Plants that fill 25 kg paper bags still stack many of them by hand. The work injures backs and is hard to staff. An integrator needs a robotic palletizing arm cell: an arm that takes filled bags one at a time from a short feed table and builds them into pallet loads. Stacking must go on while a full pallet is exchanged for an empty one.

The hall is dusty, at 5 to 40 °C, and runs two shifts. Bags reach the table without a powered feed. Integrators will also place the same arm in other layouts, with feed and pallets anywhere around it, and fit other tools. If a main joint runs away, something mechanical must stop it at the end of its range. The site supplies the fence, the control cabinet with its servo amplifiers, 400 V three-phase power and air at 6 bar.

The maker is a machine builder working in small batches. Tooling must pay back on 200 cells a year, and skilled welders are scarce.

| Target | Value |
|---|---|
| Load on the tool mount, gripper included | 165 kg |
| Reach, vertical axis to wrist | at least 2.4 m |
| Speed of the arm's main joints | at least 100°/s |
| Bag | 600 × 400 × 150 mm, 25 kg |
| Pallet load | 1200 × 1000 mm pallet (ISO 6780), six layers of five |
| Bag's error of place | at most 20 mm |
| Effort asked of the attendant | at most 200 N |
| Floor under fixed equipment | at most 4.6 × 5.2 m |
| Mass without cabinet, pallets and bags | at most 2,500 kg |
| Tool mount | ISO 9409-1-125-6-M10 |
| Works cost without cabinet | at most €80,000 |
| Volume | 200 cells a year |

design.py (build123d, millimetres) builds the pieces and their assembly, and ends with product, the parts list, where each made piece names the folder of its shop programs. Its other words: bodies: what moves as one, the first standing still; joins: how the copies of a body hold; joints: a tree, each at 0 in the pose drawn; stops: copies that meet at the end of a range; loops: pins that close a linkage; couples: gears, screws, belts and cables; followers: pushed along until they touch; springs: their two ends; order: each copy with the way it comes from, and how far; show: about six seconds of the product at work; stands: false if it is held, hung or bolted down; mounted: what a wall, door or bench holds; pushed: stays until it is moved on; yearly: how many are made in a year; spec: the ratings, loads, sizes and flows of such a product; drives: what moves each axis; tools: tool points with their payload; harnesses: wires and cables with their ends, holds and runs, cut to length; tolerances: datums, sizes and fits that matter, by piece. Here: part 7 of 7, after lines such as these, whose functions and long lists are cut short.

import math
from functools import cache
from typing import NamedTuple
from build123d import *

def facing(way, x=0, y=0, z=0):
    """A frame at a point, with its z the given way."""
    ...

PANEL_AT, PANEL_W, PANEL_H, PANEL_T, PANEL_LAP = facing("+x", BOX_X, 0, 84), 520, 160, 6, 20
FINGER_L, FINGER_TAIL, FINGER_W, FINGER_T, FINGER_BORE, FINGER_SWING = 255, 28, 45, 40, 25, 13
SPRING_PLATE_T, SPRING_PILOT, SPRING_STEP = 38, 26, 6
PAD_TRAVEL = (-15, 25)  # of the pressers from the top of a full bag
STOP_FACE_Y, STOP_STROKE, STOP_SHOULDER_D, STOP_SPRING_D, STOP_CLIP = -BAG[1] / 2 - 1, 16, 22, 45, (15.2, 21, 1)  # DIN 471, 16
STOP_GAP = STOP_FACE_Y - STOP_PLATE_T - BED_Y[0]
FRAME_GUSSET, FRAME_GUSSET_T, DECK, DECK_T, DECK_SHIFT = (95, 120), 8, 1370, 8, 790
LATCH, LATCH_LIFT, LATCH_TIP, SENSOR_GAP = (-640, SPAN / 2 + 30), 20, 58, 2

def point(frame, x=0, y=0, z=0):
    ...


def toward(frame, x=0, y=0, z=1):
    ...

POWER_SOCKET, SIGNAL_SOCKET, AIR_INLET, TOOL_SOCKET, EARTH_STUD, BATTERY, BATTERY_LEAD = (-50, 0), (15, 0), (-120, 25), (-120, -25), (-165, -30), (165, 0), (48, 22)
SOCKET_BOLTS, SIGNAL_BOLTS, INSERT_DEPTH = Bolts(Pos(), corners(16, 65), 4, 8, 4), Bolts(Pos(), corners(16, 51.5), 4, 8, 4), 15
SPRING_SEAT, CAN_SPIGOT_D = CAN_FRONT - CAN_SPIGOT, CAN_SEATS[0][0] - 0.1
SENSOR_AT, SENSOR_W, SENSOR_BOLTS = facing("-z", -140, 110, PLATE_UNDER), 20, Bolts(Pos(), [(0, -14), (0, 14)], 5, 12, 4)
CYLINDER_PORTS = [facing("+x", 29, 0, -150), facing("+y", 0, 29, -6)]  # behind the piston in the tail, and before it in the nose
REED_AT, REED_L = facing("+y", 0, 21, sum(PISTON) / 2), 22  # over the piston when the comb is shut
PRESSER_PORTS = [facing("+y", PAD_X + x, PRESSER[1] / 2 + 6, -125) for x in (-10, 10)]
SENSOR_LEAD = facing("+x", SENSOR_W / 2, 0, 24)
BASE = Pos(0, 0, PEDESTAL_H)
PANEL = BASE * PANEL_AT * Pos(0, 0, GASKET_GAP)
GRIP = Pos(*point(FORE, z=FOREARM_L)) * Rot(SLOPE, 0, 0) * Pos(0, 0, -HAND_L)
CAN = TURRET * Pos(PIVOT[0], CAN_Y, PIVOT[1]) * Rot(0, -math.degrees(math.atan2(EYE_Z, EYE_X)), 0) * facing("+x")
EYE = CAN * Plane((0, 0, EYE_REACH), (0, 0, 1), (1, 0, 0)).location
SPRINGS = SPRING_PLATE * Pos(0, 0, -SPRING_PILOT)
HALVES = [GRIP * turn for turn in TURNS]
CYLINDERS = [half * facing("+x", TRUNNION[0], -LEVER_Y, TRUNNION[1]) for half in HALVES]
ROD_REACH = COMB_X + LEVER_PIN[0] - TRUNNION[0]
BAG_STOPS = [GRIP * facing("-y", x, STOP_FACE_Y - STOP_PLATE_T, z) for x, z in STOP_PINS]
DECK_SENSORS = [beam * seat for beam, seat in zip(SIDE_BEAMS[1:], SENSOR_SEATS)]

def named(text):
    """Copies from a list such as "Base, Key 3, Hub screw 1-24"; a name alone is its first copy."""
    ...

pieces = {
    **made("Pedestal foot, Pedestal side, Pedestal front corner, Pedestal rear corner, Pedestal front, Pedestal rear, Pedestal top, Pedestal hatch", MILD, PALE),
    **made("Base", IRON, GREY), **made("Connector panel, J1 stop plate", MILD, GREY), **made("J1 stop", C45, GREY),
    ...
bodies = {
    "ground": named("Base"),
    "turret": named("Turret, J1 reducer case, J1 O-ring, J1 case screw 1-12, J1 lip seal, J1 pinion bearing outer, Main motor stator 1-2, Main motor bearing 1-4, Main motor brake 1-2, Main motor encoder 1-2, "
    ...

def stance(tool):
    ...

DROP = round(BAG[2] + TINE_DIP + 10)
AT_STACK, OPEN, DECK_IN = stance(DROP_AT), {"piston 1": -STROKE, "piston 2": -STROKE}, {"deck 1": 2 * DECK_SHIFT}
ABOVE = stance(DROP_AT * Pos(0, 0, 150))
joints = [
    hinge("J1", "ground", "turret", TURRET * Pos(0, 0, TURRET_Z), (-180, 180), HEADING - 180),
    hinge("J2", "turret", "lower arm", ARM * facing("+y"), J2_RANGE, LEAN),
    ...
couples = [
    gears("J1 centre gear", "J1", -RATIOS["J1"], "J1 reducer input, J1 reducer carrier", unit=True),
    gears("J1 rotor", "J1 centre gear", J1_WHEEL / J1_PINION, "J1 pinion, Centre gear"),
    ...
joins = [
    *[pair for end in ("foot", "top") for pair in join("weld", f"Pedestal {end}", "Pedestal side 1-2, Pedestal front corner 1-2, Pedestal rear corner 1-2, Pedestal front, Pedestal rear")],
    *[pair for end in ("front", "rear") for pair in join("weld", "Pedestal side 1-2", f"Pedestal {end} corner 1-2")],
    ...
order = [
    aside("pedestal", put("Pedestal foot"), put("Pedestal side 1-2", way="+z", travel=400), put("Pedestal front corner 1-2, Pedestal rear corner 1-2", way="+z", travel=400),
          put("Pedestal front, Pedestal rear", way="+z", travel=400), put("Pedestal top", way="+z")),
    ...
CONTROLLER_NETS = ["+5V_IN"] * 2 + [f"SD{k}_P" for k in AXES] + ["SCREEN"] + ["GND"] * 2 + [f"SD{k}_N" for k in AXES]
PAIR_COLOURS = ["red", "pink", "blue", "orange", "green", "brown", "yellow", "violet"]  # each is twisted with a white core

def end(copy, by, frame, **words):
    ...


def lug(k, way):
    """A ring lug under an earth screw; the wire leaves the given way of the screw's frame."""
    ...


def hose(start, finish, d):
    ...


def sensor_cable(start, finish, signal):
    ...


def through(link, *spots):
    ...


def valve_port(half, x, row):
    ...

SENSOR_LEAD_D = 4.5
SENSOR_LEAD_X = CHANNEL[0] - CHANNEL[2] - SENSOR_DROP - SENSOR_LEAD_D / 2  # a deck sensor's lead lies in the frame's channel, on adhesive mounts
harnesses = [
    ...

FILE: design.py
    *[{"name": f"Deck sensor {k}", "after": "@frames",
       "ends": {"sensor": end(f"Deck sensor-{k}", "lead", at * SENSOR_LEAD), "cabinet": {"by": "open", "at": point(at, SENSOR_LEAD_X, way * 1200, 24), "out": toward(at, 0, -way, 0)}},
       "holds": {f"t{n}": {"by": "glue", "on": f"Frame side-{k + 1}", "at": point(at, SENSOR_LEAD_X, way * (300 * n - 150), 24), "along": toward(at, 0, way, 0)} for n in range(1, 5)},
       "runs": [["sensor", 175, "t1", 302, "t2", 302, "t3", 302, "t4", 152, "cabinet"]],
       "cables": [{"kind": "4x0.25 cable", "d": SENSOR_LEAD_D, "from": "sensor", "to": "cabinet",
                   "cores": [[net, str(pin), str(pin), colour, 0.05] for pin, (net, colour) in enumerate((("+24V", "brown"), (f"DECK{k}A", "white"), ("0V", "blue"), (f"DECK{k}B", "black")), 1)]}]}
      for k, at, way in zip((1, 2), DECK_SENSORS, (1, -1))],

    {"name": "Encoder link", "after": "Board screw-4",
     "ends": {"socket": end("Signal socket-1", "spring", PANEL * facing("-z", *SIGNAL_SOCKET, PANEL_T - INSERT_DEPTH), pitch=4.5, keyed="size 16B, sockets"), "board": {"board": "Encoder board-1", "ref": "J1"}},
     "runs": [["socket", 215, "board"]],
     "cables": [{"kind": "16x0.14 screened twisted-pair cable", "d": 7, "from": "socket", "to": "board",
                 "cores": [[net, str(pin), str(pin), colour, 0.02 if net[0] == "S" else 0.5] for pin, (net, colour) in enumerate(zip(CONTROLLER_NETS, PAIR_COLOURS + ["grey"] + ["white"] * 8), 1)]}]},
    {"name": "Battery", "after": "Board screw-4",
     "ends": {"box": end("Battery box-1", "lead", PANEL * Pos(*BATTERY) * facing("-z", *BATTERY_LEAD, -5)), "board": {"board": "Encoder board-1", "ref": "J2"}},
     "runs": [["box", 75, "board"]], "wires": [["BAT", "box.1", "board.1", "AWG24 red", 0.01], ["GND", "box.2", "board.2", "AWG24 black", 0.01]]},
    *[{"name": f"{name} earth", "after": after, "ends": {"socket": end("Panel socket-1", "spring", PANEL * terminal), "stud": lug(k, way)},
       "runs": [["socket", length, *spots, "stud"]], "wires": [["PE", "socket.1", "stud.1", "4 mm2 green-yellow"]]} for name, after, terminal, k, way, length, *spots in (
          ("Panel", "Board screw-4", facing("-x", POWER_SOCKET[0] - 17.5, 0, -5), 1, "-y", 115),
          ("Base", "Earth screw-5", facing("-x", POWER_SOCKET[0] - 17.5, 47, -5), 2, "-x", 370, point(BASE, 250, -140, 120)))],
    *[{"name": f"{name} {k + 1}", "after": f"Presser screw-{4 * k + 4}" if "Presser" in name else f"Clevis pin-{k + 1}",
       "ends": {"valve": end("Valve block-1", "fitting", outlet), "cylinder": end(copy, "fitting", inlet, **({"exit": toward(HALVES[k], 0, 1, 0), "row": toward(HALVES[k], 1, 0, 0)} if "open" in name else {}))},
       "runs": [["valve", length, *through(HALVES[k], *spots), "cylinder"]], "cables": [hose("valve", "cylinder", 6)]} for k in (0, 1) for name, outlet, copy, inlet, length, spots in (
          ("Presser down hose", valve_port(k, 29, 12), f"Presser cylinder body-{k + 1}", HALVES[k] * PRESSER_PORTS[0], 120, [(60, 92, -120)]),
          ("Presser up hose", valve_port(k, 14, 12), f"Presser cylinder body-{k + 1}", HALVES[k] * PRESSER_PORTS[1], 180, [(62, 112, -120)]),
          ("Comb shut hose", valve_port(1 - k, -10, 12), f"Swing cylinder barrel-{k + 1}", CYLINDERS[k] * CYLINDER_PORTS[0], 285, [(-38, -105, -96), (-90, -125, -35)]),
          ("Comb open hose", valve_port(1 - k, -25, 12), f"Swing cylinder barrel-{k + 1}", CYLINDERS[k] * CYLINDER_PORTS[1], 305, [(12, -88, -114), (-28, -112, -96), (-30, -135, -20)]))],
    *[{"name": name, "after": "Valve screw-4" if signal == "BAG" else copy, "ends": {"sensor": end(copy, "lead", lead), "valve": end("Valve block-1", "M8 3", inlet, keyed="the length of its lead")},
       "runs": [["sensor", length, *spots, "valve"]], "cables": [sensor_cable("sensor", "valve", signal)]} for name, copy, lead, inlet, signal, length, spots in (
          ("Bag sensor", "Bag sensor-1", GRIP * SENSOR_AT * SENSOR_LEAD, valve_port(0, -22, 30), "BAG", 135, through(HALVES[0], (-60, 110, -130))),
          *[(f"Reed switch {k + 1}", f"Swing cylinder barrel-{k + 1}", CYLINDERS[k] * REED_AT * Pos(3 - REED_L / 2, 0, 8), valve_port(1 - k, 22, 30), f"SHUT{k + 1}", 300,
             through(HALVES[1 - k], (8, 185, 30), (20, 145, -30), (24, 138, -96))) for k in (0, 1)])],
]

# Rated torque: the motor's, by the whole ratio, at 75 to 80 per cent efficiency, or the reducer's rating if that is less.
AXIS_DRIVES = {"J1": ("Main", 1, 3800, 9800, 110), "J2": ("Main", 2, 4900, 12000, 110), "J3": ("Main", 3, 4900, 12000, 110),
               "J4": ("Wrist", 1, 1060, 2700, 150), "J5": ("Wrist", 2, 960, 2700, 150), "J6": ("Wrist", 3, 600, 1500, 220)}
COUPLED = {"J5": {"with": "J4"}, "J6": {"with": "J5"}}  # the J6 motor turns with J4 as well

product = {
    "name": "Bag palletizing robot cell",
    "yearly": 200,
    "pieces": pieces, "bodies": bodies, "joins": joins, "joints": joints, "couples": couples, "order": order, "harnesses": harnesses,
    "loops": [{"between": ["balancer rod", "lower arm"], "at": point(EYE), "axis": toward(EYE)},
              *[{"between": [f"piston {k}", f"comb {k}"], "at": point(cylinder, z=ROD_REACH), "axis": toward(cylinder, 1, 0, 0)} for k, cylinder in enumerate(CYLINDERS, 1)]],
    "stops": [{"joint": joint, "at": at, "between": named(pair)} for joint, at, pair in (
        *[(f"presser {k}", at, f"Presser cylinder slide {k}, Presser cylinder body {k}") for k in (1, 2) for at in PAD_TRAVEL],
        *[(f"index bolt {k}", at, f"Index bolt pin {k}, Index bolt body {k}") for k in (1, 2) for at in (0, LATCH_LIFT)],
        *[(deck, at, f"Deck buffer {k}, Deck stop {k}") for deck, ends in (("deck 1", (3, 1)), ("deck 2", (5, 7))) for at, k in zip((0, 2 * DECK_SHIFT), ends)],
        ("J1 stop", 0, "J1 stop, J1 buffer 2"), ("J1 stop", 2 * FINGER_SWING, "J1 stop, J1 buffer 1"), ("bag stop", 0, "Stop circlip, End plate"), ("bag stop", STOP_STROKE, "Stop pin, End plate"))],
    "followers": [{"joint": "J1 stop", "between": named("J1 stop, Turret"), "pushed": True}],
    # The springs pull 15 kN at 10 degrees of lean and 28 kN at -60. With 165 kg on the flange and the forearm level, they take 5,700 of 9,300 N m at 76 degrees;
    # the most that they leave to the J2 drive is 4,880 of 6,590 N m at 30 degrees, and it is rated for 4,900.
    "springs": [*[{"copy": copy, "from": ["balancer rod", point(SPRINGS, z=k * SPRING_STEP)], "to": ["balancer", point(CAN, z=SPRING_SEAT - k * SPRING_STEP)]}
                  for k, copy in enumerate(named("Outer spring, Middle spring, Inner spring"))],
                *[{"copy": f"Stop spring-{k}", "from": ["bag stop", point(pin)], "to": ["ground", point(pin, z=STOP_GAP)]} for k, pin in enumerate(BAG_STOPS, 1)]],
    "drives": [*[{"joint": axis, "by": named(f"{size} motor stator {k}, {size} motor rotor {k}"), "rated": rated, "peak": peak, "speed": speed, "brake": True, **COUPLED.get(axis, {})}
                 for axis, (size, k, rated, peak, speed) in AXIS_DRIVES.items()],
               *[{"joint": f"piston {k}", "by": named(f"Swing cylinder barrel {k}, Swing cylinder rod {k}"), "rated": 630, "peak": 750, "speed": 130} for k in (1, 2)],
               *[{"joint": f"presser {k}", "by": named(f"Presser cylinder body {k}, Presser cylinder slide {k}"), "rated": 130, "peak": 160, "speed": 150} for k in (1, 2)]],
    # The flange carries 165 kg, of which the gripper as drawn takes 40.
    "tools": [{"on": "Tool flange-1", "at": point(GRIP), "payload_kg": 165}],
    "show": [{"move": {"index bolt 1": LATCH_LIFT}, "seconds": 0.2}, {"move": DECK_IN, "seconds": 1.6}, {"move": stance(GRIP * Pos(0, 3, 60)) | {"index bolt 1": 0}, "seconds": 0.4},
             {"move": stance(GRIP * Pos(0, 20, 300)), "seconds": 0.5}, {"move": stance(Pos(-900, 1700, 2000) * Rot(0, -15, -20)), "seconds": 1.1},
             {"move": ABOVE, "seconds": 1.3}, {"move": AT_STACK, "seconds": 0.6}, {"move": OPEN, "seconds": 0.6},
             {"move": {"bag": DROP, "presser 1": PAD_TRAVEL[1], "presser 2": PAD_TRAVEL[1]}, "seconds": 0.4}],
    # Both dowels of the J1 stop bear its load: their holes are drilled under size, and reamed through plate and base once these are screwed together
    "tolerances": {"together": [["J1 stop plate", "Base"]]},
    "stands": False,
    # Floor anchors hold the pedestal (eight M20), the table (four M10) and the frames (twelve M12); they belong to the site
    "mounted": named("Pedestal foot, Table foot 1-4, Frame foot 1-12"),
    # The arm's 1170 kg, and by estimate: pedestal 160, gripper 40, roller table 60, two frames with decks 766.
    "spec": {"grams": 2196000, "mates": [["Tool flange-1", "PCD 125"]]},
}
